We're going to rent seismometers to university groups who shoot refraction lines at sea, and our first customers sail next season. I need you to design a free-fall, pop-up ocean bottom seismometer: it goes over the side, sinks, records, then leaves its anchor behind and floats up. It must work at 6,000 m for 60 days and record ground motion in three directions, plus pressure in the water, from 5 to 50 Hz. It may land tilted by up to 25°. It has to let go within half an hour of an acoustic command, and come up by itself if no command ever arrives. The crew must be able to find it by day or night. We also want something that stays at the site and answers ranging from the ship, whether or not the recorder is still there.

Ships give us little room: 900 by 750 mm of deck for each, 700 mm high, and 100 kg at launch. Allow for a crane that snatches at twice the weight, and for 5 g knocks to whatever is inside. Between dives we have three days to recharge it, on decks as hot as 35 °C, and I want charging and the clock check against GPS done without opening it.

We'll build about 50 a year. Aim for €15,000 each in parts and labour, with no more than €500 of that left on the sea bed per dive, not counting the ranging electronics. We have a general workshop with machining, welding and an electronics bench, and the usual subcontractors nearby for castings, mouldings, sheet work, forming, printing, coatings and circuit boards, plus the marine instrument suppliers.

---

**What the depth and the crane ask**

At 6,000 m the sea presses with about 61 MPa, so whatever meets the water is either solid, flooded or a real pressure vessel. Whatever comes back must float with everything it carries. On the crane, 88 kg at twice its weight is 1,730 N. The anchor with its ranging unit is about 47 kg, so at 2 g each side of it pulls with 460 N.

**One glass sphere**

An aluminium sphere 432 mm across, stressed to 180 MPa, needs a 40 mm wall. That shell weighs about 53 kg and displaces only 43 kg of sea water, so it sinks. A bought borosilicate sphere of the same size has a 14 mm wall, weighs 17 kg and is rated to 6,700 m. It leaves 26 kg of lift for the contents and outside gear.

A second sphere would give easy room, but it adds 17 kg of glass, and holding down its 26 kg of lift takes 30 kg more steel. That breaks the 100 kg limit, so everything goes into one.

Glass needs a guard. Two HDPE half-shells enclose it, with twelve 6 mm rubber pads in a 5 mm gap. At 100 halves a year an injection mould of this size can't be paid back, so both are thermoformed on one tool from 6 mm sheet, which thins to about 4.1 mm. This asks for tapered walls and corners of 10 mm or more. Only the drilling differs.

**An anchor we can afford to lose**

Two steel bars, 100 mm across and 290 mm long, weigh 36 kg together, or 31 kg in water. Concrete would be cheaper, but needs 56 kg for the same pull and takes the launch mass to 108 kg. The bars are sawn and welded to a frame of 25 mm square S235 tube, drilled so that it floods. Rubber hose guards the corners and the ship's deck.

The ranging unit stands on this frame, so it stays at the site. Its 6061 tube has a 72 mm outside and a 42 mm bore: 2 × 61 × 36² / (36² − 21²) gives 185 MPa at the bore, and 236 MPa where it widens to 50 mm for the seals, against a yield of about 276 MPa.

**Letting go without a moving seal**

A motorised hook needs its own pressure housing and shaft seal, and its weight comes out of an estimated 68 N of spare lift. Instead, a 0.8 mm stainless plate on each side ties float to anchor, and current corrodes it through. Each plate has two 5 mm necks, painted except for a 1 mm line. That is 8 mm³ of steel, or 64 mg; at 0.6 A this takes about 7 minutes if all the current does useful work. I allow 10 to 20.

The plates hang on phenolic bobbins, which insulate them. Steel sleeves inside take the bolts' preload. Two 48 N/mm springs, compressed by 6 mm, pull each plate with 580 N, more than the crane's 460 N, so the float stays seated. The necks then see 580 / (2 × 5 × 0.8) = 73 MPa, and 85 MPa at the 680 N expected just after final tightening.

The release board burns both plates on command, or when its own timer runs out.

**Feeling the ground through a plastic shell**

Held only by four M12 rods through its flange, the float would rock on soft HDPE. So the lower shell's stand ring also lands on the anchor's bars, at four places. Steel horns, 0.5 mm clear, lead it in. HDPE creeps, and shrinks in the cold, so the nuts draw the flange down by 3 mm before launch to keep the ring pressed on the bars. Whether 3 mm outlasts 60 days isn't shown: creep, cold and the sea's pressure must be added up for this shell.

**Staying level at 25°**

Geophones that reach below 5 Hz work only near their proper attitude. A motorised level costs power and can jam, so gravity does the work. Three 4.5 Hz elements sit in a brass cradle on two crossed axes, each with two 624 bearings. The cradle weighs about 1.4 kg, its centre of mass some 30 mm below the axes. One degree off plumb gives 1.4 × 9.8 × 30 × sin 1° = 7 N mm, while the bearings resist with less than 0.1 N mm. A round stop allows 30° in any direction. Very thick silicone oil slows the swing and makes the cradle follow its case at seismic frequencies, so no lock is needed.

The case, lid and seat are turned from 6061; the ring between the axes is milled. No hard tooling pays at 50 sets a year.

**Mounting things in glass that shrinks**

At full depth the glass carries 61 × 216² / (216² − 202²) = 486 MPa and shrinks by about 0.6% every way. Nothing rigid may bridge it. The sensor seat and the ring that carries the chassis are bonded on elastic beds at least 2 mm thick. Four M5 screws hold the chassis to its ring, at 100 N each for 5 g.

The chassis is a stack of laser-cut ABS plates on hexagon posts, with an aluminium deck on top because the chargers need somewhere to lose heat.

**Energy and time**

The recorder takes 0.4 W, or 576 Wh in 60 days. Four packs of 7.2 V and 28 Ah hold 806 Wh. Transponder and releases have a separate 14.4 V, 6 Ah primary battery: listening takes 1.4 Ah and a burn 0.3 Ah.

Charging at 0.5 A per pack takes 56 hours plus the taper. The linear chargers lose up to 7 W, and a soft thermal pad leads much of it into the deck.

**Leads and connectors**

Three titanium penetrators carry all the leads through the glass. Each has 8 ways, but the first serves plugs with 9 pins in all and the second 10, so the wiring list must settle which share a core or stay blank. The third is a service line for charging, the GPS pulse and the release timer. Inside, their metre-long leads lie round the deck's rim, so they can be plugged in with the upper glass held aside.

Outside, seven wet-mate pairs snap into clips on the shell. Releases have 2 ways, flasher and beacon 3, the hydrophone 4, the transponder 5 and the service line 8, so no plug fits a wrong job. Hydrophone, flasher, radio beacon and transponder are all bought with 6,000 m ratings.

**Building and turning round**

The sensor goes into the lower glass first, then the chassis, deck and upper glass. A vacuum of 0.3 bar below atmosphere holds the halves with over 4 kN; butyl and tape seal the seam. The shells close round the sphere, and rods, springs and yokes follow. The float is lowered onto an anchor, the plates are hung, and the flange is drawn down last. A new dive needs a new anchor and two new plates.

**Check against the brief**

- Launch mass: met, 88 kg of the 100 kg allowed, about 47 in the anchor and 41 in the float.
- Deck space: met, about 805 by 650 mm and 590 mm high with the bridle laid on top, within 900 by 750 and 700.
- 6,000 m: to be tested. The sphere has margin, being rated to 6,700 m; the ranging tube and its seals need a pressure test.
- 60 days: to be tested. The packs' rated energy is 40% over the need, but they give less in water near 2 °C.
- 25° landing: met by geometry, 30° in any direction; how well the cradle settles in its oil is to be tested.
- 5 to 50 Hz, three directions and pressure: not yet met, and to be tested. The elements and 200 samples a second cover it, but I expect the shell to resonate near 20 Hz, inside the band. Before the first rental, the glass must be kept pressed onto stiff supports on the anchor's bars, past the shell's soft wall, though it pulls upward in water and shrinks at depth; otherwise the records can't be trusted around 20 Hz. Lifting 20 Hz beyond 50 takes over (50 / 20)² = 6.3 times the stiffness; how to do it, and what it takes from the spare lift, must be worked out.
- Release in half an hour: to be tested in cold sea water.
- Coming up without a command: to be tested. The timer provides it, but both plates must part, and they share one board and battery, so there is no full second path. A second timer with its own battery and burn sources must be added.
- Crane at 2 g: to be tested. The lifting straps are 12 mm thick, because perhaps only two of the four lifting ropes pull. Straps of 8 mm would then see about 200 MPa, close to yield; these see 200 × (8 / 12)² = 89 MPa, and cost about 2 N more of spare lift.
- 5 g inside: to be tested as a whole.
- Finding it: flasher, beacon and yellow shell are there. The antenna's tip stands only about 135 mm above the water, so radio range is to be tested.
- Three days' charging: to be tested at 35 °C. It takes about 60 hours, but a charger stops if its pack passes 45 °C.
- Charging and clock check while closed: met. Reading the memory card or changing the release battery still means opening the sphere.
- Ranging at the site: the unit stays with the anchor on its own battery, at the price of one per dive; how long it answers is to be tested.
- 50 a year: not shown. The processes need little tooling, but the hours for one a week, and for an anchor per dive, must be worked out.
- Cost: not costed, neither the €15,000 each nor the €500 left per dive; both need priced parts lists and hours of work before the first is built. The plain steel anchor, corroding plates, single sphere and shared forming tool serve it.

The other weak spot is the final tightening. It must be done within four hours of launch, or creep eats the preload.

The model lacks the stiff supports for the glass.

design.py (build123d, millimetres) builds the pieces and their assembly, and ends with product, the parts list, where each made piece names the folder of its shop programs. Its other words: bodies: what moves as one, the first standing still; joins: how the copies of a body hold; joints: a tree, each at 0 in the pose drawn; stops: copies that meet at the end of a range; springs: their two ends; cables: drawn only; order: each copy with the way it comes from, and how far; show: about six seconds of the product at work; bends: pressed aside as the other moves; yearly: how many are made in a year; spec: the ratings, loads, sizes and flows of such a product; drives: what moves each axis. Part 1 of 4:

FILE: design.py
"""Free-fall, pop-up ocean bottom seismometer: a glass sphere in a hard hat, on an expendable steel anchor."""

from functools import cache
from math import acos, asin, atan2, cos, degrees, hypot, radians, sin, sqrt, tan

from build123d import *


UP = (Align.CENTER, Align.CENTER, Align.MIN)
DOWN = (Align.CENTER, Align.CENTER, Align.MAX)
CLEAR = {3: 3.4, 4: 4.5, 5: 5.5, 6: 6.6, 8: 9, 10: 11, 12: 13}  # clearance holes, ISO 273
PITCH = {3: 0.5, 4: 0.7, 5: 0.8, 6: 1, 8: 1.25, 10: 1.5, 12: 1.75}
AF = {4: 7, 6: 10, 8: 13, 10: 16, 12: 18}
NUT_H, THIN_NUT_H, LOCK_NUT_H = {12: 10.8}, {10: 5, 12: 6}, {4: 5, 6: 7, 8: 9.2, 12: 14.4}
WASHER = {4: (4.3, 9, 0.8), 5: (5.3, 10, 1), 6: (6.4, 12, 1.6), 8: (8.4, 16, 1.6), 12: (13, 24, 2.5)}
LARGE_WASHER = {5: (5.3, 15, 1), 6: (6.4, 18, 1.6)}  # ISO 7093-1
LEAD_IN, THREAD_DEPTH, DRILL_POINT = 0.5, 10, 0.3  # a drill's cone, as a part of its diameter

# Anchor
BAR, BAR_WALL, BAR_R = 25, 2.5, 3  # square tube
FRAME_X, FRAME_Y = 300, 337.5  # to the middle of the side and end bars
GUARD_D, GUARD_BORE, GUARD_LEG = 50, 32.5, 135
GUARD_TAPE_AT, GUARD_TAPE_W, GUARD_NECK, GUARD_TAPE_TURNS = 85, 44, 48, 3
TAPE_T = 0.5
BAR_Z = GUARD_D / 2  # the anchor stands on its corner guards
BAR_TOP = BAR_Z + BAR / 2
FLOOD_D, FLOOD_AT = 6, 130  # the tubes flood through their undersides
WEIGHT_D, WEIGHT_L, WEIGHT_MITRE, WEIGHT_X = 100, 290, 20, 250
WEIGHT_Z = BAR_TOP - BAR_R + sqrt((WEIGHT_D / 2 + BAR_R) ** 2 - (FRAME_X - BAR / 2 + BAR_R - WEIGHT_X) ** 2)
WEIGHT_TOP = WEIGHT_Z + WEIGHT_D / 2
SPINE_L = 2 * FRAME_Y - BAR
CROSS_BEVEL = 52  # lies against the weight
CROSS_END = WEIGHT_X + (WEIGHT_Z - BAR_Z) * tan(radians(CROSS_BEVEL)) - WEIGHT_D / 2 / cos(radians(CROSS_BEVEL))
GUIDE_T, GUIDE_H, GUIDE_NOSE, GUIDE_IN, GUIDE_PLAY, GUIDES = 6, 16, 2, 80, 0.5, 4  # horns in the lower hat's dish lead the float onto the bars

# Bracket and ranging transponder
BRACKET_X, BRACKET_T = -18, 4
BRACKET_HALF = [(80, 30), (80, -27), (22, -91)]  # from the middle of the end bar
U_BOLT_X, U_BOLT_D, U_BOLT_SPAN, U_BOLT_R, U_BOLT_H, U_BOLT_THREAD = 59, 8, 38, 9, 48, 22
MAST_D, MAST_WALL, MAST_H, MAST_Y = 42, 3, 210, -6
DRAIN_D, DRAIN_Y = 6, -18
TUBE_D, TUBE_BORE, TUBE_L = 72, 42, 284  # a wall for 600 bar
TUBE_Y = MAST_Y - (MAST_D + TUBE_D) / 2
CAP_T, CAP_THREAD, CAP_PITCH, CAP_THREAD_L, CAP_RELIEF = 8, 54, 1.5, 12, 3.15
CAP_ROOT = CAP_THREAD / 2 - 1.2
SEAL_BORE, SEAL_PLAY, CAP_PLUG_L = 50, 0.08, 28
CAP_GROOVE_D, CAP_GROOVE_AT, CAP_GROOVE_W, CAP_CORD = 46, 20.5, 3.3, 2.5
SPANNER_HOLE, SPANNER_DEPTH, SPANNER_R = 5, 5, 22  # for a face pin spanner
HORN_D, HORN_TOP_D, HORN_H, HORN_THREAD, HORN_STEM = 63, 46, 60, 16, 16
HORN_WIRE_D = 8
STACK_D, CELLS_L, CUSHION_T, CUSHION_BORE, CUSHION_SQUEEZE = 41, 155, 20, 31, 5  # a plug and its slack lie in the bore of each cushion
LEAD_ROOM = CUSHION_T - CUSHION_SQUEEZE
CELLS_Z = CAP_PLUG_L
MODULE_Z = CELLS_Z + CELLS_L + LEAD_ROOM
MODULE_L = TUBE_L - CAP_PLUG_L - LEAD_ROOM - MODULE_Z
HORN_PLUG, CELLS_PLUG, PLUG_SUNK, PLUG_GRIP = (5.8, 4.5, 7), (7.3, 5.7, 7.5), 5, 0.06  # JST PH, which passes the head's wire way, and JST XH
HORN_LEAD_R, HORN_LEAD_TURNS = 12.5, 4  # pulled out, the transducer's coiled lead reaches 60 past the tube's far mouth
BAND_T, BAND_H, BAND_ARC, BAND_Z, BAND_AZIMUTH = 0.3, 56, 130, (72, 236), (-65, -82)
TIE_W, TIE_T, TIE_Z, TIE_STEP, TIES = 4.8, 1.4, 24, 43, 4

# Glass sphere and hard hat; heights count from the equator
EQUATOR = 285
GLASS_R, GLASS_IN = 216, 202
PORT_D, PORT_SEAT_D, PORT_SEAT_R, PORT_LATITUDE = 12, 26, 215.5, 60  # for sleeved 7/16-20 UNF stems
STEM_D, STEM_PITCH, STEM_L = 11.11, 1.27, 25
STEM_SLEEVE = (11.2, 11.9, 13)  # keeps the stem off the glass, whose hole shrinks by 0.2 at full depth
PENETRATOR_AZIMUTH, VACUUM_AZIMUTH = (97, 167, 132), 270  # the third takes the service line
BUTYL_W, BUTYL_T, BUTYL_PRESSED, SEAM_TAPE_W = 20, 1.2, 1, 50  # the tape presses the strip into the seam
PAD_D, PAD_T, PAD_SINK, PAD_LATITUDE, LOWER_PADS, UPPER_PADS = 40, 6, 0.5, 38, 8, 4  # the glass sits on them just above the stand ring's wall
HAT_IN, HAT_WALL = 221, 4.1  # the wall that a 6 mm sheet thins to
HAT_R = HAT_IN + HAT_WALL
BOSS_ROOT_R, BOSS_TOP_R = 152, 146  # the stand ring, inside
BOSS_H = EQUATOR - BAR_TOP - HAT_WALL  # the lower one stands on the spine and the cross bars
DISH_RIM_R, DISH_R, DISH_H = 122, 98, BOSS_H - 18
HAT_FILLET = dict(flange=12, crease=10, shoulder=12, rim=14, dish=14)
FLANGE_R, FLANGE_SIDE, FLANGE_CORNER = 283, 170, 14
ROD_D, ROD_Y = 12, 62
FLANGE_BOLT, NUT_CAP_GRIP = 8, 0.06
LIFT_EYES = ((0, -104), (18, 86))  # from the middle of a pair of rods
LIFT_HOLES = [(way * (WEIGHT_X + x), way * y) for way in (1, -1) for x, y in LIFT_EYES]
STAY_HOLES = [(54, -273), (-92, -262)]  # these two ropes only keep the bridle in its place
ROPE_HOLE_D, ROPE_HOLES = 7, STAY_HOLES + LIFT_HOLES
WINDOW_D, WINDOW_Z = 24, 202  # the penetrators' sockets pass out of the stand ring here
VENT_D, VENT_R, VENT_AZIMUTH = 6, 129, (135, 315)  # the stand rings flood and drain

# Rods, saddles and releases; heights count from the top of a weight
SADDLE_T, SADDLE_W, SADDLE_ARC, SADDLE_Y, SADDLE_SCREW_Y = 4, 56, 120, 66, 20
SADDLE_R, SADDLE_SINK = WEIGHT_D / 2 + 0.5, 0.2  # the radius leaves room for the paint
FOOT_W, FOOT_T, FOOT_SEAT, FOOT_CORNER = 22, 15, 1.5, 3
FOOT_TOP = SADDLE_T - FOOT_SEAT + FOOT_T
ROD_LONG, ROD_SHORT, ROD_Z = 340, 190, SADDLE_T + 0.5  # the far side, with the short rods
STRAP_W, STRAP_T = 26, 4
LIFT_W, LIFT_T, LIFT_BOSS, LIFT_FILLET, LIFT_SINK = 18, 12, 30, 8, 10  # under the flange; it leads the crane's pull into the rods
SPRING_WIRE, SPRING_D, SPRING_COILS, SPRING_FREE, SPRING_L = 3.2, 20, 4, 32, 26  # 48 N/mm; a pair pulls its plate with 580 N
SPRING_Z = FOOT_TOP + THIN_NUT_H[ROD_D] + WASHER[ROD_D][2]
FLANGE_DRAW = 3  # the top nuts draw the flange down by more than the hat creeps, and shrinks in the cold at full depth
PAIR_RATE, HAT_RATE = 97, 340  # N/mm on each side: two springs, and the hat on the bars before it has crept
SADDLE_LIFT = (HAT_RATE * FLANGE_DRAW - PAIR_RATE * (SPRING_FREE - SPRING_L)) / (HAT_RATE + PAIR_RATE)  # until the hat has crept
PLATE_PULL = round(PAIR_RATE * (SPRING_FREE - SPRING_L + SADDLE_LIFT), -1)
YOKE_Z, YOKE_T, YOKE_END_D, YOKE_WAIST, YOKE_BAY = SPRING_Z + SPRING_L, 8, 26, 18, 76
SADDLE_SCREW_L, STOP_SCREW_L, YOKE_RISE = 25, 50, 1.5  # the inner screw of each foot stops the yoke
YOKE_DROP = round(YOKE_Z - SADDLE_SINK - STOP_SCREW_L, 1)
INSULATOR_W, INSULATOR_L, INSULATOR_H, INSULATOR_SCREW_Y = 20, 62, 20, 24
INSULATOR_X, INSULATOR_Z = -INSULATOR_W / 2, YOKE_Z + YOKE_T  # its face, and so the plate, lies in the plane of the rods
HANGER_Z, CATHODE_SCREW_Y, CATHODE_THREAD_L = INSULATOR_Z + INSULATOR_H / 2, 15, 13
HANGER_SEAT, HANGER_SEAT_L, HANGER_HOLE, HANGER_PLAY = 14, 4.5, 10.5, 0.2  # for the upper bobbin and its sleeve
RELEASE_T, RELEASE_W, NECK_W, NECK_Z, EYE_PLAY, EYE_L = 0.8, 28, 5, 3, 0.4, 14
TAB_W, TAB_TOP, POTTING_D, POTTING_AT, POTTING_L = 8, 28, 14, 15, 22  # above the upper bobbin; plate and cathode each have a lead soldered on and potted
CATHODE_T, CATHODE_W, CATHODE_H, CATHODE_EYE = 1.5, 70, 53, (28, 12)
LUG_X, LUG_T, LUG_W, LUG_HOLE_Z = -8, 6, 24, 17
BOBBIN_FLANGE_D, BOBBIN_D, BOBBIN_BORE, BOBBIN_STEP, BOBBIN_L = 20, HANGER_SEAT - 0.1, 10.1, 5, 8
SLEEVE_D, SLEEVE_CHAMFER = 10, 0.3  # each bobbin's bolt is tightened on a steel sleeve, and not on the plastic
LUG_SLEEVE_L = BOBBIN_L + 0.1
HANGER_SLEEVE_L = BOBBIN_L - BOBBIN_STEP + RELEASE_T + INSULATOR_W  # the flange nips the plate by its coat of paint, with 15 MPa at most
CROSSPIECE_D, CROSSPIECE_H, CROSSPIECE_WAIST, CROSSPIECE_CROWN, CROSSPIECE_TAPER, TAPE_LAP = 20, 38, 8, 7, 1.5, 12
ROD_TAPE_D, ROD_TAPE_H = 15, 18

# Instruments lashed to the hat: azimuth, latitude, and the turn of the boot from straight up
POSES = {"Hydrophone": (-47, 27, 7), "Flasher": (46, 31, 175), "Radio beacon": (-131, 28, 4)}
PROBE_D, PROBE_L, PROBE_R = 32, 120, 263
NOSE_L, BOOT_D, BOOT_L, MARKER_L, RED_MARKER_L = 14, 25, 65, 40, 22
SPIGOT_D, SPIGOT_L = 16, 14  # where the lead leaves
BOOT_RIBS, BOOT_RIB_AT, BOOT_RIB_STEP, BOOT_RIB = 4, 42, 5, 0.7
HYDROPHONE_SEAMS, SEAM_GROOVE, RIM_BEAD = (8, -1), 0.8, 1
ANTENNA_L, ANTENNA_TIP = 78, 9  # a helical quarter-wave stub; afloat, it stands from 70 to 135 mm above the sea
REST_L, REST_W, LASHING_AT, TWINE_D, LASHING_HOLE = 34, 32, 11, 2, 3
# Wet-mate connectors lie on the back of the hat: kind, penetrator and azimuth. Each kind has its own number of pins
CONNECTORS = {"near release": ("Release", 0, 104), "flasher": ("Arming", 0, 111), "hydrophone": ("Signal", 0, 118), "service": ("Service", 2, 125),
              "far release": ("Release", 1, 174), "transponder": ("Command", 1, 181), "beacon": ("Arming", 1, 188)}
CONNECTOR_WAYS = {"Release": 2, "Arming": 3, "Signal": 4, "Command": 5, "Service": 8}
CONNECTOR_LATITUDE, CONNECTOR_D, CONNECTOR_BODY, CONNECTOR_END, CONNECTOR_TAIL = 24, 15.5, 30, 45, 8
LOCK_D, LOCK_L, LOCK_THREAD, LOCK_PITCH, LOCK_THREAD_L = 20, 24, 16, 1.5, 10
CLIP_W, CLIP_WALL, CLIP_MOUTH, CLIP_FLARE, CLIP_FLOOR, CLIP_AXIS = 14, 2, 17, 2.5, 2, 19  # a 20 mm pipe clip holds each locking sleeve
CLIP_SCREW_L, CLIP_SINK_D, CLIP_SINK = 12, 9.4, 0.2  # the screw's head lies under the hat's inner face, away from the glass
TRANSPONDER_AZIMUTH, TRANSPONDER_D, TRANSPONDER_Z = -56, 34, 186
TRANSPONDER_ENDS = (-74, -48, 58)  # cable, shoulder and face, from where it touches the stand ring
TRANSPONDER_R = 171.5
WRAP = (-63, -5, 120, 85)  # azimuths, the radius where it starts on top, and the height where it ends
HAT_TAPES = {"Left tape": (-116, -93, 100, 128), "Right tape": (5, 19, 124, 120), "Rear tape": (52, 90, 68, 128), "Grey tape": (-67, -26, 200, 14, 80)}
TAG_L, TAG_W, TAG_T, TAG_HOLE, TAG_HOLE_AT = 36, 28, 15, 7, 6

# Gimbal; heights count from where its axes cross
GIMBAL_Z, TILT = EQUATOR - 78, 30
BEARING_BORE, BEARING_D, BEARING_W, BEARING_RING, BEARING_SINK, BEARING_RELIEF = 4, 13, 5, 6.9, 0.5, 10  # 624
BEARING_SEAT = BEARING_D - 0.015  # N7
CRADLE_D, CRADLE_TOP, CRADLE_DROP, STOP_PIN_D, STOP_PIN_END = 50, 26, 90, 8, 99
CRADLE_BEARING = 24  # the outer face of each bearing
GEOPHONE_D, GEOPHONE_L, GEOPHONE_BORE, COIL_TRAVEL = 32, 36, 32.1, 2
VERTICAL_Z, NORTH_Z, EAST_Z = 6, -31, -66
RING_L, RING_W, RING_H, RING_WALL, RING_CORNER = 123, 76, 20, 10, 30
RING_BEARING = RING_L / 2 - BEARING_SINK
PIVOT_THREAD, PIVOT_PITCH, PIVOT_AF, PIVOT_HEAD, PIVOT_RELIEF, PIVOT_THREAD_END = 8, 1, 13, 5, 2, 11
PIVOT_NECK, PIVOT_TIP_D, PIVOT_TIP_L, PIVOT_WASHER, END_PLAY = 6.6, 3.98, 4.8, 1.6, 0.25
PIVOT_L = RING_W / 2 + PIVOT_WASHER - CRADLE_BEARING - END_PLAY
CASE_R, CASE_IN, CASE_TOP, CASE_STEP = 76, 67, 25, -78
CASE_FLAT = RING_BEARING + END_PLAY + PIVOT_L - PIVOT_WASHER
CASE_FLAT_D = 20
SUMP_R = round(STOP_PIN_END * sin(radians(TILT)) + STOP_PIN_D / 2 * cos(radians(TILT)), 1)  # stops the pin at full tilt
SUMP_FLOOR, SUMP_OUT, CASE_BOTTOM = -101, 57, -105
OIL_SWEEP = STOP_PIN_END + 1
CASE_FOOT_R, CASE_FOOT_Z, CASE_SCREW_R, CASE_SCREWS, CASE_SCREW_AZIMUTH = 89, -86, 83, 4, 45
LID_FLANGE, LID_H, LID_ROOF, LID_IN, LID_DOME_R, LID_SPIGOT = 8, 27, 6, 63, 66, 10
LID_CORD, LID_GROOVE_D, LID_GROOVE_AT, LID_GROOVE_W = 2, 130.8, 3.5, 2.7
LID_SCREW_R, LID_SCREWS, LID_SCREW_AZIMUTH, FILL_R = 71.5, 6, 30, 40
GLAND_THREAD, GLAND_PITCH, GLAND_H = 12, 1.5, 22
SEAT_R, SEAT_PLAY, SEAT_LAND, BOND = 92, 0.05, 3, 2  # the bed takes up the 0.6 mm that the glass draws in at full depth
SEAT_TOP = GIMBAL_Z + CASE_FOOT_Z - EQUATOR

# Chassis inside the sphere; heights count from the equator
DECK_R, TRAY_R, CHASSIS_Z = 174, 178, 90
CHASSIS_RING_R, CHASSIS_RING_IN, CHASSIS_RING_T, RING_BED_LEDGE = 173, 155, 10, 4  # bonded level in the lower glass, on 2 mm of bed at least
HOLD_DOWN_R, HOLD_DOWN_L, INSERT_D, INSERT_L = 164, 20, 6, 8  # four M5 screws hold the tray on the ring: 100 N each at 5 g
DECK_PAD, DECK_PAD_R = (20, 30, 20), 163  # they keep the deck's edge off the upper glass, which squeezes their corners by 3.6
TRAY_T, TRAY_IN, COVER_R, DECK_T = 6, 92, 155, 3
POST_AF, POST_R, POST_AZIMUTH, POST_THREAD_L = 10, 142, (0, 90, 180, 270), 15
POST_L = (2 * CHASSIS_Z - 2 * TRAY_T - DECK_T) / 2
TRAY_TOP = TRAY_T - CHASSIS_Z
COVER_Z = TRAY_TOP + POST_L
COVER_TOP = COVER_Z + TRAY_T
PACK, PACK_R, PACK_AZIMUTH = (76, 131, 72), 123, (45, 135, 225, 315)
POCKET_PLAY, POCKET_MOUTH, POST_HOLE = 0.5, 90, 12.5
PACK_LEAD_R, PACK_LEAD_HOLE, COVER_HOLE = 100, 16, 40
RELEASE_PACK, RELEASE_PACK_Y = (54, 106, 28), 62
DESICCANT, DESICCANT_Y = (45, 80, 16), -62
BELT_W, BELT_T, BELT_SLOT = 20, 1.5, (22, 5)
BOARD_T, STANDOFF_L, STANDOFF_D, BOARD_HOLE, BOARD_INSET = 1.6, 10, 4.2, 3.2, 5
BOARD_Z = CHASSIS_Z - DECK_T + STANDOFF_L
BOARDS = {"Recorder board": ((100, 96), (0, -52)), "Digitiser board": ((80, 60), (-52, 42)), "Release board": ((100, 70), (58, 45))}  # size, place
SOCKETS = {  # keyed JST sockets: ways, and the middle of each on its board. Only sockets with the same job are alike; the packs' are XA, the release battery's is a VH, the rest XH
    "Recorder board": {"J1": (3, -34, -42), "J2": (3, -20, -42), "J3": (3, -6, -42), "J4": (3, 8, -42), "J5": (11, -22, 42), "J6": (8, 28, -42), "J7": (3, 31, 42)},
    "Digitiser board": {"J1": (7, -16, 24), "J2": (4, 16, 24), "J3": (11, 12, -24)},
    "Release board": {"J1": (2, -28, 28), "J2": (3, -28, -29), "J3": (5, 28, 29), "J4": (9, 23, -29)},
}
GAP_PAD, GAP_PAD_AT = (60, 30, 8), (-13, -22)  # under the recorder board's chargers, from its middle; squeezed by 1, it leads their heat into the deck
LOOP_R, LOOP_Z, LOOP_STEP = 140, 99, 5  # the penetrators' leads lie round the deck's rim
SOCKET_H = 7
DECK_HOLE_D, DECK_HOLES = 20, ((-16, -116), (0, 100))
GROMMET_D, GROMMET_BORE, GROMMET_LIP = 23, 14, 2
GAUGE_AT, GAUGE_D, GAUGE_H, GAUGE_THREAD = (100, -50), 40, 22, 10


def polar(r, azimuth, z=0):
    return (r * cos(radians(azimuth)), r * sin(radians(azimuth)), z)


def outline(points, plane=Plane.XZ):
    """A closed outline; on XZ its points are (radius, height)."""
    with BuildSketch(plane) as sketch:
        with BuildLine():
            Polyline(*points, close=True)
        make_face()
    return sketch.sketch


def drilled(d, depth):
    """How deep the point of the tap drill goes under a thread: three pitches further, and its cone."""
    return round(depth + 3 * PITCH[d] + DRILL_POINT * (d - PITCH[d]), 2)


def tapped(d, depth):
    """A blind tapped hole down from z = 0."""
    core, floor = (d - PITCH[d]) / 2, depth + 3 * PITCH[d]
    with BuildPart() as hole:
        revolve(outline([(0, 0), (d / 2, 0), (d / 2, -depth), (core, -depth), (core, -floor), (0, -drilled(d, depth))]), Axis.Z)
    return hole.part


def blind(d, depth):
    """A drilled hole down from z = 0, with the drill's point under it."""
    with BuildPart() as hole:
        revolve(outline([(0, 0), (d / 2, 0), (d / 2, -depth), (0, -depth - DRILL_POINT * d)]), Axis.Z)
    return hole.part


def on_sphere(azimuth, latitude, turn=0):
    """A frame at the sphere's centre: z points out, x up the meridian or turned from it."""
    return Rot(0, 0, azimuth) * Rot(0, 90 - latitude, 0) * Rot(0, 0, 180 - turn)


# ---------------------------------------------------------------- anchor

def square_tube(start, end):
    with BuildPart() as tube:
        with BuildSketch(Plane.YZ.offset(start)):
            RectangleRounded(BAR, BAR, BAR_R)
            RectangleRounded(BAR - 2 * BAR_WALL, BAR - 2 * BAR_WALL, BAR_R - BAR_WALL, mode=Mode.SUBTRACT)
        extrude(amount=end - start)
    return tube.part


def flood_holes(bar):
    """Where a bar is drilled, along it."""
    return (FLOOD_AT,) if bar == "cross" else (-FLOOD_AT, FLOOD_AT)


def mitred_bar(half):
    with BuildPart() as bar:
        add(square_tube(-half - BAR, half + BAR))
        for way in (1, -1):
            split(bisect_by=Plane((way * half, 0, 0), z_dir=(-way, 1, 0)))
        with Locations(*[(x, 0, -BAR / 2) for x in flood_holes("side")]):
            Cylinder(FLOOD_D / 2, 4 * BAR_WALL, mode=Mode.SUBTRACT)
    return bar.part


def make_side_bar():
    return mitred_bar(FRAME_Y)


def make_end_bar():
    return mitred_bar(FRAME_X)


def make_spine_bar():
    with BuildPart() as bar:
        add(square_tube(-SPINE_L / 2, SPINE_L / 2))
        with Locations(*[(x, 0, -BAR / 2) for x in flood_holes("spine")]):
            Cylinder(FLOOD_D / 2, 4 * BAR_WALL, mode=Mode.SUBTRACT)
    return bar.part


def make_cross_bar():
    with BuildPart() as bar:
        add(square_tube(BAR / 2, CROSS_END + BAR))
        split(bisect_by=Plane((CROSS_END, 0, 0), z_dir=(-1, 0, -tan(radians(CROSS_BEVEL)))))
        with Locations(*[(x, 0, -BAR / 2) for x in flood_holes("cross")]):
            Cylinder(FLOOD_D / 2, 4 * BAR_WALL, mode=Mode.SUBTRACT)
    return bar.part


def make_weight():
    with BuildPart() as weight:
        Cylinder(WEIGHT_D / 2, WEIGHT_L + WEIGHT_D, rotation=(0, 90, 0))
        for way in (1, -1):
            split(bisect_by=Plane((way * WEIGHT_L / 2, 0, 0), z_dir=(-way, tan(radians(WEIGHT_MITRE)), 0)))
    return weight.part


def make_anchor_lug():
    with BuildPart() as lug:
        with BuildSketch():
            Rectangle(LUG_W, LUG_HOLE_Z, align=(Align.CENTER, Align.MIN))
            with Locations((0, LUG_HOLE_Z)):
                Circle(LUG_W / 2)
                Circle(CLEAR[6] / 2, mode=Mode.SUBTRACT)
        extrude(amount=LUG_T)
    return lug.part


def guide_ramp(height):
    """The radius of a horn's ramp, which lies along the slope of the dish."""
    slope = atan2(BOSS_H - DISH_H, DISH_RIM_R - DISH_R)
    return round(DISH_R + (EQUATOR - BAR_TOP - height - DISH_H) / tan(slope) - (HAT_WALL + GUIDE_PLAY) / sin(slope), 1)


def make_guide_horn():
    """The origin lies on the bars, in the middle of the anchor."""
    with BuildPart() as horn:
        with BuildSketch() as blank:
            Polygon((GUIDE_IN, 0), (guide_ramp(GUIDE_NOSE), 0), (guide_ramp(GUIDE_NOSE), GUIDE_NOSE), (guide_ramp(GUIDE_H), GUIDE_H), (GUIDE_IN, GUIDE_H), align=None)
            fillet(blank.vertices().group_by(Axis.Y)[-1], 4)
        extrude(amount=GUIDE_T)
    return horn.part


def make_corner_guard():
    """Slit rubber hose, bent round a corner and drawn in under its tapes."""
    r, neck, a, b = GUARD_D / 2, GUARD_NECK / 2, GUARD_TAPE_AT, GUARD_TAPE_AT + GUARD_TAPE_W
    side = [(0, 0), (0, r), (a - 8, r), (a, neck), (b, neck), (GUARD_LEG, neck + TAPE_T), (GUARD_LEG, 0)]
    with BuildPart() as leg:
        revolve(outline(side), Axis.X)
        split(bisect_by=Plane((0, 0, 0), z_dir=(1, -1, 0)))
    with BuildPart() as guard:
        add(leg.part)
        mirror(leg.part, Plane((0, 0, 0), z_dir=(1, -1, 0)))
        with BuildSketch(Plane.XZ):
            Circle(r)
            Rectangle(r, GUARD_D, align=(Align.MIN, Align.CENTER), mode=Mode.SUBTRACT)
        revolve(axis=Axis.Z, revolution_arc=90)
        for plane in (Plane.YZ, Plane.ZX):
            with BuildSketch(plane.offset(-BAR / 2)):
                Circle(GUARD_BORE / 2)
            extrude(amount=GUARD_LEG + BAR, mode=Mode.SUBTRACT)
    return guard.part


def make_guard_tape():
    """Each turn laps the one before."""
    r, step = GUARD_NECK / 2, GUARD_TAPE_W / GUARD_TAPE_TURNS
    laps = [p for k in range(GUARD_TAPE_TURNS) for p in ((r + 2 * TAPE_T, k * step), (r + TAPE_T, (k + 1) * step))]
    with BuildPart() as tape:
        revolve(outline([(r, GUARD_TAPE_W), (r, 0), *laps]), Axis.Z)
    return tape.part


def make_ring(bore, outside, height):
    """Washers, sleeves and wraps of tape."""
    with BuildPart() as ring:
        Cylinder(outside / 2, height, align=UP)
        Cylinder(bore / 2, height, align=UP, mode=Mode.SUBTRACT)
    return ring.part


def make_bracket_plate():
    with BuildPart() as plate:
        with BuildSketch() as blank:
            Polygon(*BRACKET_HALF[::-1], *[(-x, y) for x, y in BRACKET_HALF], align=None)
            fillet(blank.vertices(), 3)
            with GridLocations(2 * U_BOLT_X, U_BOLT_SPAN, 2, 2):
                Circle(CLEAR[U_BOLT_D] / 2, mode=Mode.SUBTRACT)
            with Locations((0, DRAIN_Y)):
                Circle(DRAIN_D / 2, mode=Mode.SUBTRACT)
        extrude(amount=BRACKET_T)
    return plate.part


def make_bracket_post():
    return make_ring(MAST_D - 2 * MAST_WALL, MAST_D, MAST_H)


def make_u_bolt():
    half = U_BOLT_SPAN / 2
    with BuildPart() as bolt:
        with BuildLine(Plane.XZ) as path:
            FilletPolyline((-half, U_BOLT_H), (-half, 0), (half, 0), (half, U_BOLT_H), radius=U_BOLT_R)
        with BuildSketch(Plane.XY.offset(U_BOLT_H)):
            with Locations((-half, 0)):
                Circle(U_BOLT_D / 2)
        sweep(path=path.line)
    return bolt.part


# ---------------------------------------------------------------- ranging transponder

# One end of the bore, as (radius, depth from the mouth)
TUBE_MOUTH = [(CAP_THREAD / 2, 0), (CAP_THREAD / 2, CAP_THREAD_L + 0.5), (CAP_THREAD / 2 + 0.3, CAP_THREAD_L + 0.5),
              (CAP_THREAD / 2 + 0.3, CAP_THREAD_L + 0.5 + CAP_RELIEF), (SEAL_BORE / 2 + 0.6, CAP_THREAD_L + 0.5 + CAP_RELIEF),
              (SEAL_BORE / 2, CAP_THREAD_L + 2.5 + CAP_RELIEF), (SEAL_BORE / 2, CAP_PLUG_L + 1), (TUBE_BORE / 2, CAP_PLUG_L + 2)]


def make_ranging_tube():
    r = TUBE_D / 2
    with BuildPart() as tube:
        outside = [(r - LEAD_IN, TUBE_L), (r, TUBE_L - LEAD_IN), (r, LEAD_IN), (r - LEAD_IN, 0)]
        revolve(outline(TUBE_MOUTH + [(x, TUBE_L - z) for x, z in TUBE_MOUTH[::-1]] + outside), Axis.Z)
    return tube.part


def make_ranging_cap():
    """The flange lies below z = 0, the plug above it."""
    r, thread, plug, root = TUBE_D / 2, CAP_THREAD / 2, (SEAL_BORE - SEAL_PLAY) / 2, CAP_ROOT
    with BuildPart() as cap:
        revolve(outline([(0, -CAP_T), (r - 2, -CAP_T), (r, 2 - CAP_T), (r, -LEAD_IN), (r - LEAD_IN, 0), (root, 0), (root, CAP_RELIEF),
                         (thread, CAP_RELIEF), (thread, CAP_THREAD_L - 1), (thread - 1, CAP_THREAD_L), (plug, CAP_THREAD_L),
                         (plug, CAP_PLUG_L - 1.5), (plug - 0.5, CAP_PLUG_L), (0, CAP_PLUG_L)]), Axis.Z)
        with Locations((0, 0, CAP_GROOVE_AT)):
            add(make_ring(CAP_GROOVE_D, SEAL_BORE + 1, CAP_GROOVE_W), mode=Mode.SUBTRACT)
        with Locations(*[Pos(x, 0, -CAP_T) * Rot(180, 0, 0) for x in (SPANNER_R, -SPANNER_R)]):
            add(blind(SPANNER_HOLE, SPANNER_DEPTH), mode=Mode.SUBTRACT)
    return cap.part


def make_ranging_head():
    core, floor = (HORN_THREAD - CAP_PITCH) / 2, HORN_STEM + 7 - CAP_T
    with BuildPart() as head:
        add(make_ranging_cap())
        revolve(outline([(0, -CAP_T), (HORN_THREAD / 2, -CAP_T), (HORN_THREAD / 2, HORN_STEM + 3 - CAP_T), (core, HORN_STEM + 3 - CAP_T),
                         (core, floor), (0, floor + 0.6 * core)]), Axis.Z, mode=Mode.SUBTRACT)
        Cylinder(HORN_WIRE_D / 2, CAP_PLUG_L, align=UP, mode=Mode.SUBTRACT)
    return head.part


def make_ranging_transducer():
    with BuildPart() as horn:
        Cone(HORN_D / 2, HORN_TOP_D / 2, HORN_H, align=UP)
        fillet(horn.edges().sort_by(Axis.Z)[-1], 2)
        Cylinder(HORN_THREAD / 2, HORN_STEM, align=DOWN)
    return horn.part


def make_disc(d, height):
    with BuildPart() as disc:
        Cylinder(d / 2, height, align=UP)
    return disc.part


def make_ranging_module():
    """Potted, with a socket sunk in each end."""
    with BuildPart() as module:
        Cylinder(STACK_D / 2, MODULE_L, align=UP)
        Box(CELLS_PLUG[0], CELLS_PLUG[1] - PLUG_GRIP, PLUG_SUNK, align=UP, mode=Mode.SUBTRACT)
        with Locations((0, 0, MODULE_L)):
            Box(HORN_PLUG[0], HORN_PLUG[1] - PLUG_GRIP, PLUG_SUNK, align=DOWN, mode=Mode.SUBTRACT)
    return module.part


def make_lead_plug(size):
    # The keying ribs and the contacts are left undrawn
    with BuildPart() as plug:
        Box(*size, align=UP)
    return plug.part


def make_ranging_cushion():
    return make_ring(CUSHION_BORE, STACK_D, CUSHION_T)


def make_band():
    with BuildPart() as band:
        revolve(outline([(TUBE_D / 2, 0), (TUBE_D / 2 + BAND_T, 0), (TUBE_D / 2 + BAND_T, BAND_H), (TUBE_D / 2, BAND_H)]), Axis.Z, BAND_ARC)
    return band.part


def round_both(grow):
    """The outline of a band drawn round the ranging tube and its post."""
    big, small, apart = TUBE_D / 2 + BAND_T + grow, MAST_D / 2 + grow, MAST_Y - TUBE_Y
    lean = degrees(asin((big - small) / apart))
    a, b = polar(big, lean)[:2], (polar(small, lean)[0], apart + polar(small, lean)[1])
    with BuildSketch() as sketch:
        with BuildLine():
            Line(a, b)
            ThreePointArc(b, (0, apart + small), (-b[0], b[1]))
            Line((-b[0], b[1]), (-a[0], a[1]))
            ThreePointArc((-a[0], a[1]), (0, -big), a)
        make_face()
    return sketch.sketch


def make_cable_tie():
    with BuildPart() as tie:
        extrude(round_both(TIE_T) - round_both(0), TIE_W / 2, both=True)
        with PolarLocations(TUBE_D / 2 + BAND_T + 3.5, 1, -110):
            Box(6, 7, TIE_W + 3)
    return tie.part


# ---------------------------------------------------------------- hard hat

@cache
def hat_section(grow):
    """Half the section of the forming tool, grown by a thickness, down to 10 below the flange."""
    far, crease = FLANGE_R + 40, sqrt(HAT_IN ** 2 - BOSS_ROOT_R ** 2)
    corners = dict(flange=(HAT_IN, 0), crease=(BOSS_ROOT_R, crease), shoulder=(BOSS_TOP_R, BOSS_H), rim=(DISH_RIM_R, BOSS_H), dish=(DISH_R, DISH_H))
    with BuildSketch() as section:
        with BuildLine():
            RadiusArc(corners["flange"], corners["crease"], -HAT_IN)
            Polyline(*list(corners.values())[1:], (-20, DISH_H), (-20, -30), (far + 20, -30), (far + 20, 0), corners["flange"])
        make_face()
        for name, corner in corners.items():
            fillet(section.vertices().sort_by_distance((*corner, 0))[0], HAT_FILLET[name])
        if grow:
            offset(amount=grow)
        with Locations((0, -10)):
            Rectangle(far, far, align=Align.MIN, mode=Mode.INTERSECT)
    return Plane.XZ * section.sketch


@cache
def hat_body(grow):
    with BuildPart() as body:
        revolve(hat_section(grow), Axis.Z)
    return body.part


def flange_outline():
    a, b = FLANGE_R, FLANGE_SIDE / 2
    with BuildSketch() as flange:
        Polygon((a, -b), (a, b), (b, a), (-b, a), (-a, b), (-a, -b), (-b, -a), (b, -a), align=None)
        fillet(flange.vertices(), FLANGE_CORNER)
    return flange.sketch


ROD_HOLES = [(x, y) for x in (WEIGHT_X, -WEIGHT_X) for y in (ROD_Y, -ROD_Y)]
BOLT_HOLES = [(y, x) for x, y in ROD_HOLES]
FLANGE_HOLES = [(CLEAR[ROD_D], ROD_HOLES), (CLEAR[FLANGE_BOLT], BOLT_HOLES)]
CONNECTOR_SEATS = {name: on_sphere(azimuth, CONNECTOR_LATITUDE) for name, (_, _, azimuth) in CONNECTORS.items()}
LASHING_HOLES = [on_sphere(*pose) * Pos(x, way * (PROBE_D + TWINE_D) / 2, HAT_R) for pose in POSES.values() for x in (LASHING_AT, -LASHING_AT) for way in (1, -1)]
PAD_SEATS = [on_sphere(360 * k / count, way * PAD_LATITUDE) for way, count in ((-1, LOWER_PADS), (1, UPPER_PADS)) for k in range(count)]


@cache
def hat_shell():
    with BuildPart() as hat:
        revolve(hat_section(HAT_WALL) - hat_section(0), Axis.Z)
        extrude(flange_outline(), 2 * BOSS_H, both=True, mode=Mode.INTERSECT)
        for d, places in FLANGE_HOLES:
            with Locations(*places):
                Cylinder(d / 2, 4 * HAT_WALL, mode=Mode.SUBTRACT)
        with Locations(*[polar(VENT_R, azimuth, BOSS_H) for azimuth in VENT_AZIMUTH]):
            Cylinder(VENT_D / 2, 4 * HAT_WALL, mode=Mode.SUBTRACT)
    return hat.part


def rope_holes(upper):
    """The lower hat is turned over, so its holes are mirrored."""
    return [(x, y if upper else -y) for x, y in ROPE_HOLES]


def make_lower_hat():
    with BuildPart() as hat:
        add(hat_shell())
        with Locations(*rope_holes(upper=False)):
            Cylinder(ROPE_HOLE_D / 2, 4 * HAT_WALL, mode=Mode.SUBTRACT)
    return hat.part


def make_upper_hat():
    with BuildPart() as hat:
        add(hat_shell())
        with Locations(*rope_holes(upper=True)):
            Cylinder(ROPE_HOLE_D / 2, 4 * HAT_WALL, mode=Mode.SUBTRACT)
        with Locations(*[Rot(0, 0, azimuth) * Pos(BOSS_ROOT_R, 0, WINDOW_Z) * Rot(0, 90, 0) for azimuth in PENETRATOR_AZIMUTH]):
            Cylinder(WINDOW_D / 2, 6 * HAT_WALL, mode=Mode.SUBTRACT)
        with Locations(*LASHING_HOLES):
            Cylinder(LASHING_HOLE / 2, 4 * HAT_WALL, mode=Mode.SUBTRACT)
        with Locations(*[seat * Pos(0, 0, HAT_IN - 1) * Rot(180, 0, 0) for seat in CONNECTOR_SEATS.values()]):
            CounterSinkHole(CLEAR[4] / 2, CLIP_SINK_D / 2 + 1, 2 * HAT_WALL, counter_sink_angle=90)
    return hat.part


def make_hat_pad():
    return make_disc(PAD_D, PAD_T)


def tape_zone(start, end, radius, height, top=BOSS_H + 20):
    """The part of the hat that a strip of tape covers, starting on the x axis."""
    with BuildPart() as zone:
        revolve(outline([(radius, height), (FLANGE_R, height), (FLANGE_R, top), (radius, top)]), Axis.Z, end - start)
    return zone.part


def make_hat_tape(name):
    with BuildPart() as tape:
        revolve(hat_section(HAT_WALL + TAPE_T) - hat_section(HAT_WALL), Axis.Z, 180)
        add(tape_zone(*HAT_TAPES[name]), mode=Mode.INTERSECT)
    return tape.part


def tent(grow):
    """The room under the wrap, along the transponder."""
    r, top, foot = TRANSPONDER_D / 2 + grow, (BOSS_TOP_R + grow, BOSS_H - 14), (TRANSPONDER_R - 4 + grow, TRANSPONDER_Z - 48)
    touch = lambda p, way: atan2(p[1] - TRANSPONDER_Z, p[0] - TRANSPONDER_R) + way * acos(r / hypot(p[0] - TRANSPONDER_R, p[1] - TRANSPONDER_Z))
    rim = lambda angle: (TRANSPONDER_R + r * cos(angle), TRANSPONDER_Z + r * sin(angle))
    a, b = rim(touch(top, -1)), rim(touch(foot, 1))
    with BuildPart() as room:
        with BuildSketch(Plane.XZ.offset(-TRANSPONDER_ENDS[2] - grow)):
            with BuildLine():
                ThreePointArc(a, rim(0.3), b)
                Polyline(b, foot, (DISH_R, foot[1]), (DISH_R, top[1] - 12), (DISH_RIM_R, top[1] + grow), (top[0], top[1] + grow), a)
            make_face()
        extrude(amount=TRANSPONDER_ENDS[2] - TRANSPONDER_ENDS[1])
    return room.part


def make_transponder_wrap():
    """Blue tape over the command transponder, in the transponder's frame."""
    with BuildPart() as under:
        add(hat_body(HAT_WALL), rotation=(0, 0, 180))
        add(tent(0))
    with BuildPart() as wrap:
        add(hat_body(HAT_WALL + TAPE_T), rotation=(0, 0, 180))
        add(tent(TAPE_T))
        add(tape_zone(*WRAP), rotation=(0, 0, WRAP[0] - TRANSPONDER_AZIMUTH), mode=Mode.INTERSECT)
        add(under.part, mode=Mode.SUBTRACT)
    return wrap.part


def make_transponder():
    tip, shoulder, face = TRANSPONDER_ENDS
    r = TRANSPONDER_D / 2
    with BuildPart() as unit:
        revolve(outline([(0, tip), (6, tip), (11, shoulder), (r - 2, shoulder), (r, shoulder + 2), (r, face - 3), (r - 3, face), (0, face)]), Axis.Z)
    return unit.part


# ---------------------------------------------------------------- lashed instruments

def make_probe(seams=()):
    """The case of the hydrophone, the flasher or the beacon, with the spigot where its lead leaves."""
    with BuildPart() as probe:
        Cylinder(PROBE_D / 2, PROBE_L)
        with Locations((0, 0, PROBE_L / 2)):
            Cylinder(SPIGOT_D / 2, SPIGOT_L, align=UP)
        for z in seams:
            with Locations((0, 0, z)):
                add(make_ring(PROBE_D - SEAM_GROOVE, PROBE_D + 1, SEAM_GROOVE), mode=Mode.SUBTRACT)
    return probe.part


def make_beacon_antenna():
    with BuildPart() as antenna:
        revolve(outline([(0, 0), (BOOT_D / 2, 0), (BOOT_D / 2, 22), (9, 40), (ANTENNA_TIP / 2, ANTENNA_L), (0, ANTENNA_L)]), Axis.Z)
        fillet(antenna.edges().sort_by(Axis.Z)[-1], 3)
    return antenna.part


def make_nose_cap():
    """The hydrophone's cap, and the flasher's lens."""
    with BuildPart() as cap:
        with Locations((0, 0, -2)):
            Cylinder(PROBE_D / 2 + 1, NOSE_L + 2, align=UP)
        with Locations((0, 0, -2 + 1.5 * RIM_BEAD)):
            Torus(PROBE_D / 2 + 0.7, RIM_BEAD)
        Cylinder(PROBE_D / 2, NOSE_L, align=UP, mode=Mode.SUBTRACT)
    return cap.part


def make_cable_boot():
    neck, tip = (9, 40), (4, BOOT_L)
    flank = lambda z: neck[0] + (tip[0] - neck[0]) * (z - neck[1]) / (tip[1] - neck[1])
    ribs = [(flank(z + step) + rise, z + step) for z in range(BOOT_RIB_AT, BOOT_RIB_AT + BOOT_RIBS * BOOT_RIB_STEP, BOOT_RIB_STEP)
            for step, rise in ((0, 0), (0.5, BOOT_RIB), (2, BOOT_RIB), (2.5, 0))]
    with BuildPart() as boot:
        revolve(outline([(SPIGOT_D / 2, 0), (BOOT_D / 2, 0), (BOOT_D / 2, 22), neck, *ribs, tip, (2.5, BOOT_L), (2.5, SPIGOT_L), (SPIGOT_D / 2, SPIGOT_L)]), Axis.Z)
    return boot.part


def make_marker_tape():
    """Tape built up in overlapping turns."""
    r, turns = PROBE_D / 2, 4
    step = MARKER_L / turns
    with BuildPart() as tape:
        revolve(outline([(r, MARKER_L), (r, 0), *[p for k in range(turns) for p in ((r + 1, k * step), (r + 2.2, (k + 0.8) * step))], (r + 1, MARKER_L)]), Axis.Z)
    return tape.part


def make_instrument_rest():
    """Holds an instrument clear of the coils. The origin lies on the hat."""
    axis = PROBE_R - HAT_R
    with BuildPart() as rest:
        with BuildSketch(Plane.XY.offset(-3)):
            RectangleRounded(REST_L, REST_W, 3)
        extrude(amount=axis - 7)
        with Locations((0, 0, -HAT_R)):
            Sphere(HAT_R, rotation=(90, 0, 0), mode=Mode.SUBTRACT)
        with Locations((0, 0, axis)):
            Cylinder(PROBE_D / 2, REST_L, rotation=(0, 90, 0), mode=Mode.SUBTRACT)
        with Locations((0, 0, (axis - PROBE_D / 2) / 2)):
            Cylinder(7, REST_W, rotation=(90, 0, 0), mode=Mode.SUBTRACT)  # a tether passes here
    return rest.part


def make_lashing():
    """Twine round an instrument and through two holes in the hat."""
    r = (PROBE_D + TWINE_D) / 2
    under = sqrt(HAT_IN ** 2 - LASHING_AT ** 2 - r ** 2) - TWINE_D / 2 - PROBE_R
    with BuildPart() as twine:
        with BuildLine(Plane.YZ) as path:
            ThreePointArc((r, 0), (0, r), (-r, 0))
            FilletPolyline((-r, 0), (-r, under), (r, under), (r, 0), radius=1.5)
        with BuildSketch():
            with Locations((0, r)):
                Circle(TWINE_D / 2)
        sweep(path=path.line)
    return twine.part


LOCK_FACE = LOCK_L / 2 - LOCK_THREAD_L


def make_connector_plug():
    # With its locking sleeve, whose middle is the origin; the pins are left undrawn
    with BuildPart() as plug:
        revolve(outline([(0, -CONNECTOR_END), (CONNECTOR_TAIL / 2, -CONNECTOR_END), (CONNECTOR_D / 2, -CONNECTOR_BODY), (CONNECTOR_D / 2, -LOCK_L / 2), (LOCK_D / 2, -LOCK_L / 2),
                         (LOCK_D / 2, LOCK_L / 2), (LOCK_THREAD / 2, LOCK_L / 2), (LOCK_THREAD / 2, LOCK_FACE), (0, LOCK_FACE)]), Axis.Z)
    return plug.part


def make_connector_socket():
    with BuildPart() as socket:
        revolve(outline([(0, LOCK_FACE), (LOCK_THREAD / 2, LOCK_FACE), (LOCK_THREAD / 2, LOCK_L / 2 + 3), (CONNECTOR_D / 2, LOCK_L / 2 + 3), (CONNECTOR_D / 2, CONNECTOR_BODY),
                         (CONNECTOR_TAIL / 2, CONNECTOR_END), (0, CONNECTOR_END)]), Axis.Z)
    return socket.part


def make_connector_clip():
    """Snap-in pipe clip with a trap for its nut. The origin lies on the hat."""
    r, half = LOCK_D / 2, CLIP_MOUTH / 2
    throat = sqrt(r ** 2 - half ** 2)
    lip = [(half, throat), (half + CLIP_WALL, throat - 1), (half + CLIP_FLARE + 1, throat + 3.5), (half + CLIP_FLARE - 0.5, throat + 4.5)]
    with BuildPart() as clip:
        with BuildSketch(Plane.YZ):
            Rectangle(CLIP_W, CLIP_AXIS, align=(Align.CENTER, Align.MIN))
            with Locations((0, CLIP_AXIS)):
                Circle(r + CLIP_WALL)
                Circle(r, mode=Mode.SUBTRACT)
            with Locations((0, CLIP_AXIS + throat)):
                Rectangle(2 * LOCK_D, LOCK_D, align=(Align.CENTER, Align.MIN), mode=Mode.SUBTRACT)
            with Locations((0, CLIP_AXIS)):
                Polygon(*lip, align=None)
                Polygon(*[(-x, y) for x, y in lip[::-1]], align=None)
        extrude(amount=CLIP_W / 2, both=True)
        with BuildSketch(Plane.XY.offset(CLIP_FLOOR)):
            RegularPolygon(AF[4] / 2 + 0.1, 6, major_radius=False)
        extrude(amount=CLIP_AXIS, mode=Mode.SUBTRACT)
        Cylinder(CLEAR[4] / 2, CLIP_AXIS, align=UP, mode=Mode.SUBTRACT)
    return clip.part


def make_tag():
    with BuildPart() as tag:
        Box(TAG_L, TAG_W, TAG_T)
        with Locations((TAG_HOLE_AT, 0)):
            Cylinder(TAG_HOLE / 2, TAG_T, mode=Mode.SUBTRACT)
    return tag.part


# ---------------------------------------------------------------- saddles and releases

def make_saddle():
    """The origin lies on the weight's crown, which runs along y."""
    r, half = SADDLE_R, SADDLE_ARC / 2
    with BuildPart() as saddle:
        with BuildSketch(Plane.XZ):
            with Locations((0, -r)):
                Circle(r + SADDLE_T)
                Circle(r, mode=Mode.SUBTRACT)
                Polygon((0, 0), polar(3 * r, 90 - half)[:2], polar(3 * r, 90 + half)[:2], align=None, mode=Mode.INTERSECT)
        extrude(amount=SADDLE_W / 2, both=True)
        with Locations(*[Pos(0, y, -1) * Rot(180, 0, 0) for y in (SADDLE_SCREW_Y, -SADDLE_SCREW_Y)]):
            CounterSinkHole(CLEAR[4] / 2, 4.5 + SADDLE_SINK + 1, counter_sink_angle=90)
    return saddle.part

def make_rod_foot():
    with BuildPart() as foot:
        with BuildSketch():
            RectangleRounded(FOOT_W, SADDLE_W, FOOT_CORNER)
            with Locations((0, ROD_Y - SADDLE_Y)):
                Circle(ROD_D / 2, mode=Mode.SUBTRACT)
            with GridLocations(1, 2 * SADDLE_SCREW_Y, 1, 2):
                Circle(CLEAR[4] / 2, mode=Mode.SUBTRACT)
        extrude(amount=FOOT_T)
        with Locations((0, 0, FOOT_SEAT - SADDLE_R - SADDLE_T)):
            Cylinder(SADDLE_R + SADDLE_T, 2 * SADDLE_W, rotation=(90, 0, 0), mode=Mode.SUBTRACT)
    return foot.part


def make_flange_strap():
    with BuildPart() as strap:
        with BuildSketch():
            SlotCenterToCenter(2 * ROD_Y, STRAP_W, rotation=90)
            with GridLocations(1, 2 * ROD_Y, 1, 2):
                Circle(CLEAR[ROD_D] / 2, mode=Mode.SUBTRACT)
        extrude(amount=STRAP_T)
    return strap.part


def make_lifting_strap():
    with BuildPart() as strap:
        with BuildSketch() as blank:
            SlotCenterToCenter(2 * ROD_Y, LIFT_W, rotation=90)
            for (x, y), rod in zip(LIFT_EYES, (-ROD_Y, ROD_Y)):
                SlotCenterPoint((x / 2, (y + rod) / 2), (x, y), LIFT_W)
            with GridLocations(1, 2 * ROD_Y, 1, 2):
                Circle(LIFT_BOSS / 2)
            fillet([v for v in blank.vertices() if abs(hypot(v.X, abs(v.Y) - ROD_Y) - LIFT_BOSS / 2) < 0.01 and abs(abs(v.Y) - ROD_Y) > 0.01], LIFT_FILLET)
            with GridLocations(1, 2 * ROD_Y, 1, 2):
                Circle(CLEAR[ROD_D] / 2, mode=Mode.SUBTRACT)
        extrude(amount=LIFT_T)
        with Locations(*[Pos(x, y) * Rot(180, 0, 0) for x, y in LIFT_EYES]):
            CounterSinkHole(ROPE_HOLE_D / 2, LIFT_SINK / 2, counter_sink_angle=90)  # the knot beds here
    return strap.part


def make_release_spring():
    return make_ring(SPRING_D - 2 * SPRING_WIRE, SPRING_D, SPRING_L)


def make_release_yoke():
    """Rides on the springs; its waist is cranked round the plate."""
    back, front, bay = INSULATOR_X - YOKE_WAIST / 2, YOKE_END_D / 2, INSULATOR_X + YOKE_WAIST / 2
    half = [(back, ROD_Y + YOKE_END_D / 2), (front, ROD_Y + YOKE_END_D / 2), (front, YOKE_BAY / 2 + front - bay), (bay, YOKE_BAY / 2)]
    with BuildPart() as yoke:
        with BuildSketch() as blank:
            Polygon(*[(x, -y) for x, y in half], *half[::-1], align=None)
            fillet(blank.vertices(), 10)
            with GridLocations(1, 2 * ROD_Y, 1, 2):
                Circle(CLEAR[ROD_D] / 2, mode=Mode.SUBTRACT)
            with Locations((INSULATOR_X, INSULATOR_SCREW_Y), (INSULATOR_X, -INSULATOR_SCREW_Y)):
                Circle(5 / 2, mode=Mode.SUBTRACT)  # M5
        extrude(amount=YOKE_T)
    return yoke.part


def make_release_insulator():
    with BuildPart() as block:
        Box(INSULATOR_W, INSULATOR_L, INSULATOR_H, align=UP)
        with GridLocations(1, 2 * INSULATOR_SCREW_Y, 1, 2):
            Cylinder(CLEAR[5] / 2, INSULATOR_H, align=UP, mode=Mode.SUBTRACT)
        with Locations(Pos(INSULATOR_W / 2, 0, INSULATOR_H / 2) * Rot(0, 90, 0)):
            Cylinder(HANGER_HOLE / 2, INSULATOR_W, align=DOWN, mode=Mode.SUBTRACT)
            add(blind(HANGER_SEAT, HANGER_SEAT_L), mode=Mode.SUBTRACT)
        with Locations(*[Pos(-INSULATOR_W / 2, y, INSULATOR_H / 2) * Rot(0, -90, 0) for y in (CATHODE_SCREW_Y, -CATHODE_SCREW_Y)]):
            add(tapped(4, CATHODE_THREAD_L), mode=Mode.SUBTRACT)
    return block.part


def make_release_plate():
    """A link between two bobbins, painted but for a 1 mm line across each neck. The origin is the lower bobbin's axis."""
    half, eye, drop, hanger = RELEASE_W / 2, (BOBBIN_D + EYE_PLAY) / 2, EYE_PLAY / 2, HANGER_Z - LUG_HOLE_Z
    with BuildPart() as plate:
        with BuildSketch():
            with Locations((0, (drop + hanger) / 2)):
                SlotCenterToCenter(hanger - drop, RELEASE_W, rotation=90)
            with Locations((0, hanger)):
                RectangleRounded(TAB_W, TAB_TOP, 1, align=(Align.CENTER, Align.MIN))
            with Locations((0, drop + EYE_L / 2)):
                SlotCenterToCenter(EYE_L, 2 * eye, rotation=90, mode=Mode.SUBTRACT)
            with Locations((half, NECK_Z), (-half, NECK_Z)):
                Circle(half - eye - NECK_W, mode=Mode.SUBTRACT)
            with Locations((0, hanger - HANGER_PLAY / 2)):
                Circle((BOBBIN_D + HANGER_PLAY) / 2, mode=Mode.SUBTRACT)
        extrude(amount=RELEASE_T)
    return plate.part


def make_potting(electrode, thickness, hanger):
    """Cast round an electrode's tab and the end of its lead, so that no copper or solder is wetted. The origin is the electrode's."""
    with BuildPart() as potting:
        with Locations(Pos(0, hanger + POTTING_AT, thickness / 2) * Rot(-90, 0, 0)):
            Cylinder(POTTING_D / 2, POTTING_L, align=UP)
        fillet(potting.edges().filter_by(GeomType.CIRCLE), 3)
        add(electrode, mode=Mode.SUBTRACT)
    return potting.part


def make_cathode():
    """The origin lies between its screws."""
    with BuildPart() as cathode:
        with BuildSketch():
            with Locations((0, (INSULATOR_H - CATHODE_H) / 2)):
                RectangleRounded(CATHODE_W, CATHODE_H, 4)
            RectangleRounded(TAB_W, TAB_TOP, 1, align=(Align.CENTER, Align.MIN))
            Circle(CLEAR[6] / 2, mode=Mode.SUBTRACT)
            with GridLocations(2 * CATHODE_SCREW_Y, 1, 2, 1):
                Circle(CLEAR[4] / 2, mode=Mode.SUBTRACT)
            with Locations((0, INSULATOR_H / 2 - CATHODE_H + CATHODE_EYE[1])):
                SlotOverall(*CATHODE_EYE, mode=Mode.SUBTRACT)  # lets the gas out
        extrude(amount=CATHODE_T)
    return cathode.part


BOBBIN_PROFILE = [(BOBBIN_D / 2 - LEAD_IN, 0), (BOBBIN_D / 2, -LEAD_IN), (BOBBIN_D / 2, -BOBBIN_STEP), (BOBBIN_FLANGE_D / 2, -BOBBIN_STEP), (BOBBIN_FLANGE_D / 2, -BOBBIN_L)]


def make_bobbin():
    with BuildPart() as bobbin:
        revolve(outline([(BOBBIN_BORE / 2, 0), *BOBBIN_PROFILE, (BOBBIN_BORE / 2, -BOBBIN_L)]), Axis.Z)
    return bobbin.part


def bolt_sleeve(length):
    with BuildPart() as sleeve:
        Cylinder(SLEEVE_D / 2, length, align=UP)
        chamfer(sleeve.edges().filter_by(GeomType.CIRCLE), SLEEVE_CHAMFER)
        Cylinder(CLEAR[6] / 2, length, align=UP, mode=Mode.SUBTRACT)
    return sleeve.part


def make_lug_sleeve():
    return bolt_sleeve(LUG_SLEEVE_L)


def make_hanger_sleeve():
    return bolt_sleeve(HANGER_SLEEVE_L)


def make_crosspiece():
    """Guards the ends of the long rods, which lie at z = 0."""
    r, waist = CROSSPIECE_D / 2 - 0.5, CROSSPIECE_WAIST / 2
    with BuildPart() as piece:
        with BuildSketch(Plane.XY.offset(CROSSPIECE_CROWN - r - 2)):
            with BuildLine():
                ThreePointArc((r, -ROD_Y), (waist, 0), (r, ROD_Y))
                Polyline((r, ROD_Y), (0, ROD_Y), (0, -ROD_Y), (r, -ROD_Y))
            make_face()
        revolve(axis=Axis((0, 0, CROSSPIECE_CROWN - r - 2), (0, 1, 0)))
        with BuildPart(mode=Mode.PRIVATE) as socket:
            Cone(CROSSPIECE_D / 2 - CROSSPIECE_TAPER, CROSSPIECE_D / 2 + CROSSPIECE_TAPER, CROSSPIECE_H, align=DOWN)
            fillet(socket.edges().sort_by(Axis.Z)[-1], 5)
        with Locations((0, ROD_Y, CROSSPIECE_CROWN), (0, -ROD_Y, CROSSPIECE_CROWN)):
            add(socket.part)
        with GridLocations(1, 2 * ROD_Y, 1, 2):
            Cylinder(ROD_D / 2 + 0.15, CROSSPIECE_H, align=DOWN, mode=Mode.SUBTRACT)
    return piece.part


def make_crosspiece_tape():
    """Laps from a socket's mouth, at z = 0, onto the rod; it is cut to take the crosspiece off."""
    rod, mouth = ROD_D / 2, CROSSPIECE_D / 2 - CROSSPIECE_TAPER
    top = mouth + 2 * CROSSPIECE_TAPER * TAPE_LAP / CROSSPIECE_H
    with BuildPart() as tape:
        revolve(outline([(top, TAPE_LAP), (mouth, 0), (rod, 0), (rod, -TAPE_LAP), (rod + TAPE_T, -TAPE_LAP), (rod + TAPE_T, -3), (mouth + TAPE_T, -TAPE_T), (top + TAPE_T, TAPE_LAP)]), Axis.Z)
    return tape.part


# ---------------------------------------------------------------- glass sphere

def shell_section(inside, outside, low, high):
    """The section of a spherical shell between two heights."""
    with BuildSketch(Plane.XZ) as section:
        Circle(outside)
        Circle(inside, mode=Mode.SUBTRACT)
        with Locations((0, low)):
            Rectangle(outside + 1, high - low, align=Align.MIN, mode=Mode.INTERSECT)
    return section.sketch


def make_lower_hemisphere():
    with BuildPart() as glass:
        revolve(shell_section(GLASS_IN, GLASS_R, 0, GLASS_R + 1), Axis.Z)
    return glass.part


PORTS = [on_sphere(azimuth, PORT_LATITUDE) for azimuth in (*PENETRATOR_AZIMUTH, VACUUM_AZIMUTH)]


def make_upper_hemisphere():
    with BuildPart() as glass:
        add(make_lower_hemisphere(), rotation=(0, 0, 45))
        with Locations(*[port * Pos(0, 0, GLASS_IN + 0.2) for port in PORTS]):
            Cylinder(PORT_D / 2, 40, mode=Mode.SUBTRACT)
            Cylinder(PORT_SEAT_D / 2, 5, align=DOWN, mode=Mode.SUBTRACT)
        with Locations(*[port * Pos(0, 0, PORT_SEAT_R) for port in PORTS]):
            Cylinder(PORT_SEAT_D / 2, 5, align=UP, mode=Mode.SUBTRACT)
    return glass.part


def make_butyl_strip():
    with BuildPart() as strip:
        revolve(shell_section(GLASS_R, GLASS_R + BUTYL_T, -BUTYL_W / 2, BUTYL_W / 2), Axis.Z)
    return strip.part


def make_seam_tape():
    with BuildPart() as tape:
        revolve(shell_section(GLASS_R, GLASS_R + BUTYL_PRESSED + TAPE_T, -SEAM_TAPE_W / 2, SEAM_TAPE_W / 2), Axis.Z)
        revolve(shell_section(GLASS_R, GLASS_R + BUTYL_PRESSED, -BUTYL_W / 2, BUTYL_W / 2), Axis.Z, mode=Mode.SUBTRACT)
    return tape.part


def make_port_fitting(head_d, head_h):
    """A penetrator or the vacuum port: stem, sealing flange and head."""
    with BuildPart() as fitting:
        Cylinder(STEM_D / 2, STEM_L, align=DOWN)
        with BuildSketch():
            RegularPolygon(11, 6, major_radius=False)
        extrude(amount=6)
        Cylinder(head_d / 2, head_h, align=UP)
        fillet(fitting.edges().sort_by(Axis.Z)[-1], 3)
    return fitting.part


# ---------------------------------------------------------------- gimbal

SEAT_IN = SUMP_OUT + SEAT_PLAY


def seat_under(r):
    """The height of the face that is bedded on the glass."""
    return -SEAT_TOP - sqrt((GLASS_IN - BOND) ** 2 - r ** 2)
